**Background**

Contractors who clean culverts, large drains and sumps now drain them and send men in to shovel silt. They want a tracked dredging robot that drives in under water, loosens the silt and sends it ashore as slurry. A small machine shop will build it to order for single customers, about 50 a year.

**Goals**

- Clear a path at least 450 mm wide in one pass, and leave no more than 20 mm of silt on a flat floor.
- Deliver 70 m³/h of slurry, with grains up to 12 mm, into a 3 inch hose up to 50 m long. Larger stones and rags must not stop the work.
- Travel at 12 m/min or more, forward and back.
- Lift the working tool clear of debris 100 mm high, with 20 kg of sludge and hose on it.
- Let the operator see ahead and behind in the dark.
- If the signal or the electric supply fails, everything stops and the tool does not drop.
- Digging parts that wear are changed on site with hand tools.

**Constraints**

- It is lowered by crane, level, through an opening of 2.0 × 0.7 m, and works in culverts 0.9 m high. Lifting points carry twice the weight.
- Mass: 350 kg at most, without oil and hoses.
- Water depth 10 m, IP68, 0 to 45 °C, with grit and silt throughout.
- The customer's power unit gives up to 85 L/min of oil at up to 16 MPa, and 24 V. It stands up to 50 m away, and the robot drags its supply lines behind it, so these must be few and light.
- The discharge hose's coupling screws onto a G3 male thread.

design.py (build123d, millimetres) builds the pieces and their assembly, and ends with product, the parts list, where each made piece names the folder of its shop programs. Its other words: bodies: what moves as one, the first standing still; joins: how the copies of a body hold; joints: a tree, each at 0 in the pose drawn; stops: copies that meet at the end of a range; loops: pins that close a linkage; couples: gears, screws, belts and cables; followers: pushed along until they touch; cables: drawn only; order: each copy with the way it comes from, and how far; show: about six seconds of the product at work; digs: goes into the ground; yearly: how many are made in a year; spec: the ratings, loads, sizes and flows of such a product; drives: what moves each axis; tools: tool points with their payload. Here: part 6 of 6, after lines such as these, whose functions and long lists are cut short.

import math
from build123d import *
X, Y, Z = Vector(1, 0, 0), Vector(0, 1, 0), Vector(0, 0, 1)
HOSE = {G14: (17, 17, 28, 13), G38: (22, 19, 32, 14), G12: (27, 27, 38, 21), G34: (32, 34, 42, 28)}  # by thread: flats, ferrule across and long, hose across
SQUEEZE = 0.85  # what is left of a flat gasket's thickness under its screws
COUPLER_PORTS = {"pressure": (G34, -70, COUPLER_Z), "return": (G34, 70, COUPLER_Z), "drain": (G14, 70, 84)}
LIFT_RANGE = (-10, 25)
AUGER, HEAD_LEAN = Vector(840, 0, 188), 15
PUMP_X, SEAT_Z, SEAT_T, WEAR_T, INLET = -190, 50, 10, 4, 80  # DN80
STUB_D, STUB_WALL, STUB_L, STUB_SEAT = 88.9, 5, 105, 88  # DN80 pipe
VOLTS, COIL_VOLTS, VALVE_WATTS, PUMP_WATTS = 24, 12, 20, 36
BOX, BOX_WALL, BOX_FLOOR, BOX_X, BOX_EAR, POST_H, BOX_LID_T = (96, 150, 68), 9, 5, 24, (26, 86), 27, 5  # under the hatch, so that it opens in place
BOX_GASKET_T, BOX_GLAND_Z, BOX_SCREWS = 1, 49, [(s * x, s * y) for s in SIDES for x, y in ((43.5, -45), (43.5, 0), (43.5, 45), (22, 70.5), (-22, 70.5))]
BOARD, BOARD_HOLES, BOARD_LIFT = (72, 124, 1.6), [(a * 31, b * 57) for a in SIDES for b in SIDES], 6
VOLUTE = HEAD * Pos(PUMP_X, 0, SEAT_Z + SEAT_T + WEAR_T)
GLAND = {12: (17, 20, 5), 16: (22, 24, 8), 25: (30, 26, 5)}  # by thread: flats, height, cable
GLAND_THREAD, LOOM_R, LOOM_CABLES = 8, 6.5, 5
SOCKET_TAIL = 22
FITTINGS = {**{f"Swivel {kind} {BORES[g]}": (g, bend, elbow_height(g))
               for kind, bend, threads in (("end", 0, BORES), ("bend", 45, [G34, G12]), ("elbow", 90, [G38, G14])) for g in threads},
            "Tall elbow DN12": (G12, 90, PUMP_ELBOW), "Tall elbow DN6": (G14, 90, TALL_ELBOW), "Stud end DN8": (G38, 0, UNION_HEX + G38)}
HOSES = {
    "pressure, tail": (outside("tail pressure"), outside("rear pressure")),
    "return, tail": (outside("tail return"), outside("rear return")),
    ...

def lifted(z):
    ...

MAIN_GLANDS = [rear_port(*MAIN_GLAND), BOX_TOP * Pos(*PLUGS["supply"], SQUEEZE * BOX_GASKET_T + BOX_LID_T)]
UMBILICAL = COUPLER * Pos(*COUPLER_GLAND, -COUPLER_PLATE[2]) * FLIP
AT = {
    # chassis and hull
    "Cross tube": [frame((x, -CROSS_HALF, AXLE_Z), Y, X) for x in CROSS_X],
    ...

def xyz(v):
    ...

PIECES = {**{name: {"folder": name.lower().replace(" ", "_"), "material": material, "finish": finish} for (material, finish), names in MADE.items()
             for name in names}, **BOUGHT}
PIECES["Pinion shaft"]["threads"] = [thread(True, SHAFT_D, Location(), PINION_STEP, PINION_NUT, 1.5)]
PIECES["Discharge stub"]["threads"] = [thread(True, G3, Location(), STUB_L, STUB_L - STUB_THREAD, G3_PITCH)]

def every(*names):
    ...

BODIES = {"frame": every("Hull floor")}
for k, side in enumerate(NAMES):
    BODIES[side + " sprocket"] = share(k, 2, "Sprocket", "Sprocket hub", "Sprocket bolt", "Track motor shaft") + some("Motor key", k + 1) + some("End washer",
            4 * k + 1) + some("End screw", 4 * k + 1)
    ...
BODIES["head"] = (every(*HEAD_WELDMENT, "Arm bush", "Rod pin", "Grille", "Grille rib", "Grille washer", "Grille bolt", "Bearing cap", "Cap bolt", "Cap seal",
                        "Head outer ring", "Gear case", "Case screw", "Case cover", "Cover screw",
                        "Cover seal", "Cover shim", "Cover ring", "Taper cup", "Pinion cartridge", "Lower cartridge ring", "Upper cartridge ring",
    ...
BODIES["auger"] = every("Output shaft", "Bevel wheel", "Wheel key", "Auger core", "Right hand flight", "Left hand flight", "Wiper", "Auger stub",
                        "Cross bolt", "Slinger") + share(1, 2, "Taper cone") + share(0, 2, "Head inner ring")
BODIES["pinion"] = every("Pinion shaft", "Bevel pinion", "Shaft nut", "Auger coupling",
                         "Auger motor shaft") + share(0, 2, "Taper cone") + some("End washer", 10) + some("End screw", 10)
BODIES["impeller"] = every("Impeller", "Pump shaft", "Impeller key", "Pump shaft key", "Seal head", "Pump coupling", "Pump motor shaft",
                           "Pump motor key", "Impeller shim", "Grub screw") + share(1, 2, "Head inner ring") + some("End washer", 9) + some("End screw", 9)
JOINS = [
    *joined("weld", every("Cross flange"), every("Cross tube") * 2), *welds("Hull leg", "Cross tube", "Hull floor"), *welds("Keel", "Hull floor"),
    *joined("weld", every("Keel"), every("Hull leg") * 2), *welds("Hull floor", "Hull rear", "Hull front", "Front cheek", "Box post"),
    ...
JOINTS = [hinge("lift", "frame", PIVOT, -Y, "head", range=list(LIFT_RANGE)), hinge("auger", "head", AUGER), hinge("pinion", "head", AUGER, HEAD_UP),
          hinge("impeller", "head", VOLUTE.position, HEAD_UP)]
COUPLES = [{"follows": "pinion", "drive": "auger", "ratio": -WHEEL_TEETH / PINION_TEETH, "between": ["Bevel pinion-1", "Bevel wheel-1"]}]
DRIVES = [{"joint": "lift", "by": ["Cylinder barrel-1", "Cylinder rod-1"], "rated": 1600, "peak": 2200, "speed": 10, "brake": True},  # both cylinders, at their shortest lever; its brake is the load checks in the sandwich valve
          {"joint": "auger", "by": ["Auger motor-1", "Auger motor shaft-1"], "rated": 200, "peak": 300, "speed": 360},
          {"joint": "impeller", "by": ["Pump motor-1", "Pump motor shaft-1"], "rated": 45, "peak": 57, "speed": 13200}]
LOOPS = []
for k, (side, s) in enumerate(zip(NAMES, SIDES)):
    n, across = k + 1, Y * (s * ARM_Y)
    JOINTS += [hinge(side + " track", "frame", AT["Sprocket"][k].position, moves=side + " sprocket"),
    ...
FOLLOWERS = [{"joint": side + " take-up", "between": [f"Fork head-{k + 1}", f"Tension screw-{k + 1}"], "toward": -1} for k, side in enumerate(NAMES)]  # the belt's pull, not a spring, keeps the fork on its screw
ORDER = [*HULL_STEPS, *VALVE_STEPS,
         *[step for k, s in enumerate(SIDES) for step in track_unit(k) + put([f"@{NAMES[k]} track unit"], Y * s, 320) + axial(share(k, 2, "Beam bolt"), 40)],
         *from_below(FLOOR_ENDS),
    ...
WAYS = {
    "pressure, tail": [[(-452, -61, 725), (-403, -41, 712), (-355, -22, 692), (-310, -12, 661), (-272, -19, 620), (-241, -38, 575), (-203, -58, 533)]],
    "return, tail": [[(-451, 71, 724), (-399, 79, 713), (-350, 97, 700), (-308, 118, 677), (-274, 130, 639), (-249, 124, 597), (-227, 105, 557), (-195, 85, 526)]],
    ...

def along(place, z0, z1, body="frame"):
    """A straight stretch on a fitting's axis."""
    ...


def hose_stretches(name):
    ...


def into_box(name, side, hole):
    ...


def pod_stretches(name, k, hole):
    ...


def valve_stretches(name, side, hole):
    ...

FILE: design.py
STRETCHES = {
    **{name: hose_stretches(name) for name in HOSES},
    "supply cable": [along(UMBILICAL, 0, -SOCKET_TAIL)[1:], along(MAIN_GLANDS[0], GLAND[16][1], -GLAND_THREAD),
                     along(MAIN_GLANDS[1], GLAND[16][1], BOX_FLOOR + BOARD_LIFT + BOARD[2] - BOX[2] - BOX_LID_T - SQUEEZE * BOX_GASKET_T)],
    **{name + " cable": pod_stretches(name, k, hole) for k, (name,
            hole) in enumerate((("front lamp", 0), ("front camera", 0), ("rear lamp", 3), ("rear camera", 2)))},
    **{name + " cable": valve_stretches(name, side, hole) for name, side,
       hole in (("lift", 0, 1), ("auger", 0, 4), ("left", 0, 2), ("right", 1, 3), ("pump", 1, 1))},
    "probe cable": [along(AT["Leak probe"][0], 0, BOX_FLOOR)[1:], *into_box("probe", 1, 4)],
}
THICK = {**{name: HOSE[FITTINGS[ends[0][1]][0]][3] for name, ends in HOSES.items()}, "pressure, tail": 30, "return, tail": 30,
         "drain, tail": 22, "pump A": 23, "pump B": 23, "supply cable": 8}  # the tail hoses wear a spiral wrap, the pump hoses a sleeve


def laid(stretches, ways):
    """The straight stretches with the free points between them; a free point heads along the arc through the one before, itself and the one after."""
    points = list(stretches[0])
    for way, stretch in zip(ways, stretches[1:]):
        spots = [points[-1][1], *map(Vector, way), stretch[0][1]]
        bodies = points[-1][0], stretch[0][0]
        for k, (a, b, c) in enumerate(zip(spots, spots[1:], spots[2:])):
            points.append((bodies[2 * k + 1 > len(way)], b, ((b - a).normalized() * (c - b).length + (c - b).normalized() * (b - a).length).normalized()))
        points += stretch
    return [[body, xyz(at), xyz(heading)] for body, at, heading in points]


CABLES = [{"d": THICK.get(name, GLAND[12][2]), "finish": "#55505a rubber" if name in ("pump A", "pump B") else "black rubber",
           "through": laid(stretches, WAYS.get(name, []))} for name, stretches in STRETCHES.items()]
WRAP_PITCH, WRAP_RIB = 22, 3.5


def spiral_wrap(name):
    """The edge of a tail hose's spiral guard, as a rib of four points a turn"""
    _, points, headings = zip(*laid(STRETCHES[name], WAYS[name]))
    hose = Spline(*map(Vector, points), tangents=list(map(Vector, headings)))
    steps, radius, through = round(4 * hose.length / WRAP_PITCH), THICK[name] / 2, []
    for k in range(steps + 1):
        ahead = hose % (k / steps)
        out = ahead.cross(Y).normalized().rotate(Axis((0, 0, 0), ahead), 90 * k)
        heading = ahead * WRAP_PITCH + ahead.cross(out) * 2 * math.pi * radius
        through.append(["frame", xyz(hose @ (k / steps) + out * radius), xyz(heading.normalized())])
    return {"d": WRAP_RIB, "finish": "black rubber", "through": through}


CABLES += [spiral_wrap(name + ", tail") for name in COUPLER_PORTS]

product = {
    "name": "Tracked pipeline dredging robot",
    "yearly": 50,
    "pieces": PIECES,
    "bodies": BODIES,
    "joins": JOINS,
    "joints": JOINTS,
    "stops": [{"joint": "lift", "at": LIFT_RANGE[1], "between": ["Cylinder rod-1", "Cylinder barrel-1"]}],
    "couples": COUPLES,
    "followers": FOLLOWERS,
    "loops": LOOPS,
    "drives": DRIVES,
    "tools": [{"on": "Shroud-1", "at": xyz(AUGER), "payload_kg": 20}],  # sludge and discharge hose, an estimate
    "digs": every("End plate", "Shroud", "Cutting edge"),
    # Oil: 70 L/min while dredging and 85 at most, at up to 16 MPa, from the power unit by the pressure, return and drain unions on the tail.
    # Port reliefs: tracks 14.5 MPa, auger 11, lift 16. Power unit, umbilical and discharge hose are left out.
    # Hose is a tight-bend grade of SAE 100R17, 21 MPa, with least bend radii of 40 (DN6), 45 (DN8), 70 (DN12) and 95 (DN19); the plain grade won't do.
    # Over the whole lift the loops to the cylinders and to the two motors stay above these.
    # All leave the room of a 3 inch cam lock over the discharge stub.
    # 24 V, 6 A in use and 8.7 A with every valve wide open and warm, fused at 10 A: from the station through its stop button, the umbilical socket and
    # the supply cable to the board's fuse. Without it every spool centres. At 8.7 A, 50 m of 4 mm2 umbilical leave 20 V, and a warm coil needs 16.
    # Each valve, lamp and camera has a resetting fuse of its own, so that one bad lead leaves the rest running.
    # 5 V, 50 mA: the board's regulator, for its controller and the RS-485 transceiver, which bears 7 V of drop in the umbilical's return.
    # Track, lift and auger valves: two 12 V coils of 1.7 A each, on two low-side switches, by the cable of their name. Pump valve: one of 3 A.
    # The controller's timers pulse all nine coils, and a shunt under each valve's switches holds its current.
    # Lamps: 0.4 A each on one switch. Cameras: 24 V, and a video pair that passes through to the umbilical.
    # Leak probe: an input of the controller; when oil or water lifts its float, or the bus falls silent, the station unloads the power unit.
    "cables": CABLES,  # the oil hoses are among them, and are laid when their crimped ends are screwed on
    "order": ORDER,
    "show": [{"move": {"lift": 22}, "seconds": 1.5}, {"move": {"left track": 120, "right track": 120}, "seconds": 1.5},
             {"light": True, "move": {"lift": -4}, "seconds": 1.5},
             {"move": {"auger": 720, "impeller": 3600, "left track": 200, "right track": 200}, "seconds": 2.5, "steady": True}],
    "spec": {"grams": 300000, "volts": VOLTS, "ip": 68, "depth_m": 10,
             "use": "vehicle, outdoor, wet", "celsius": [0, 45], "mates": [["Discharge stub-1", "G3"]],
             "loads": [{"in": "Manifold-1", "bar": 160}, {"in": "Volute-1", "bar": 2},
                       *[{"on": lug, "newtons": newtons, "way": xyz(Z)} for name, newtons in (("Lifting lug", 3300), ("Stern lug", 1500))
                         for lug in every(name)]],
             "flows": [{"of": "water", "bar": 2, "in": xyz((VOLUTE * lifted(-WEAR_T - SEAT_T - 10)).position),
                        "out": xyz((AT["Discharge stub"][0] * lifted(STUB_L - 5)).position), "bore": 15}]},
}
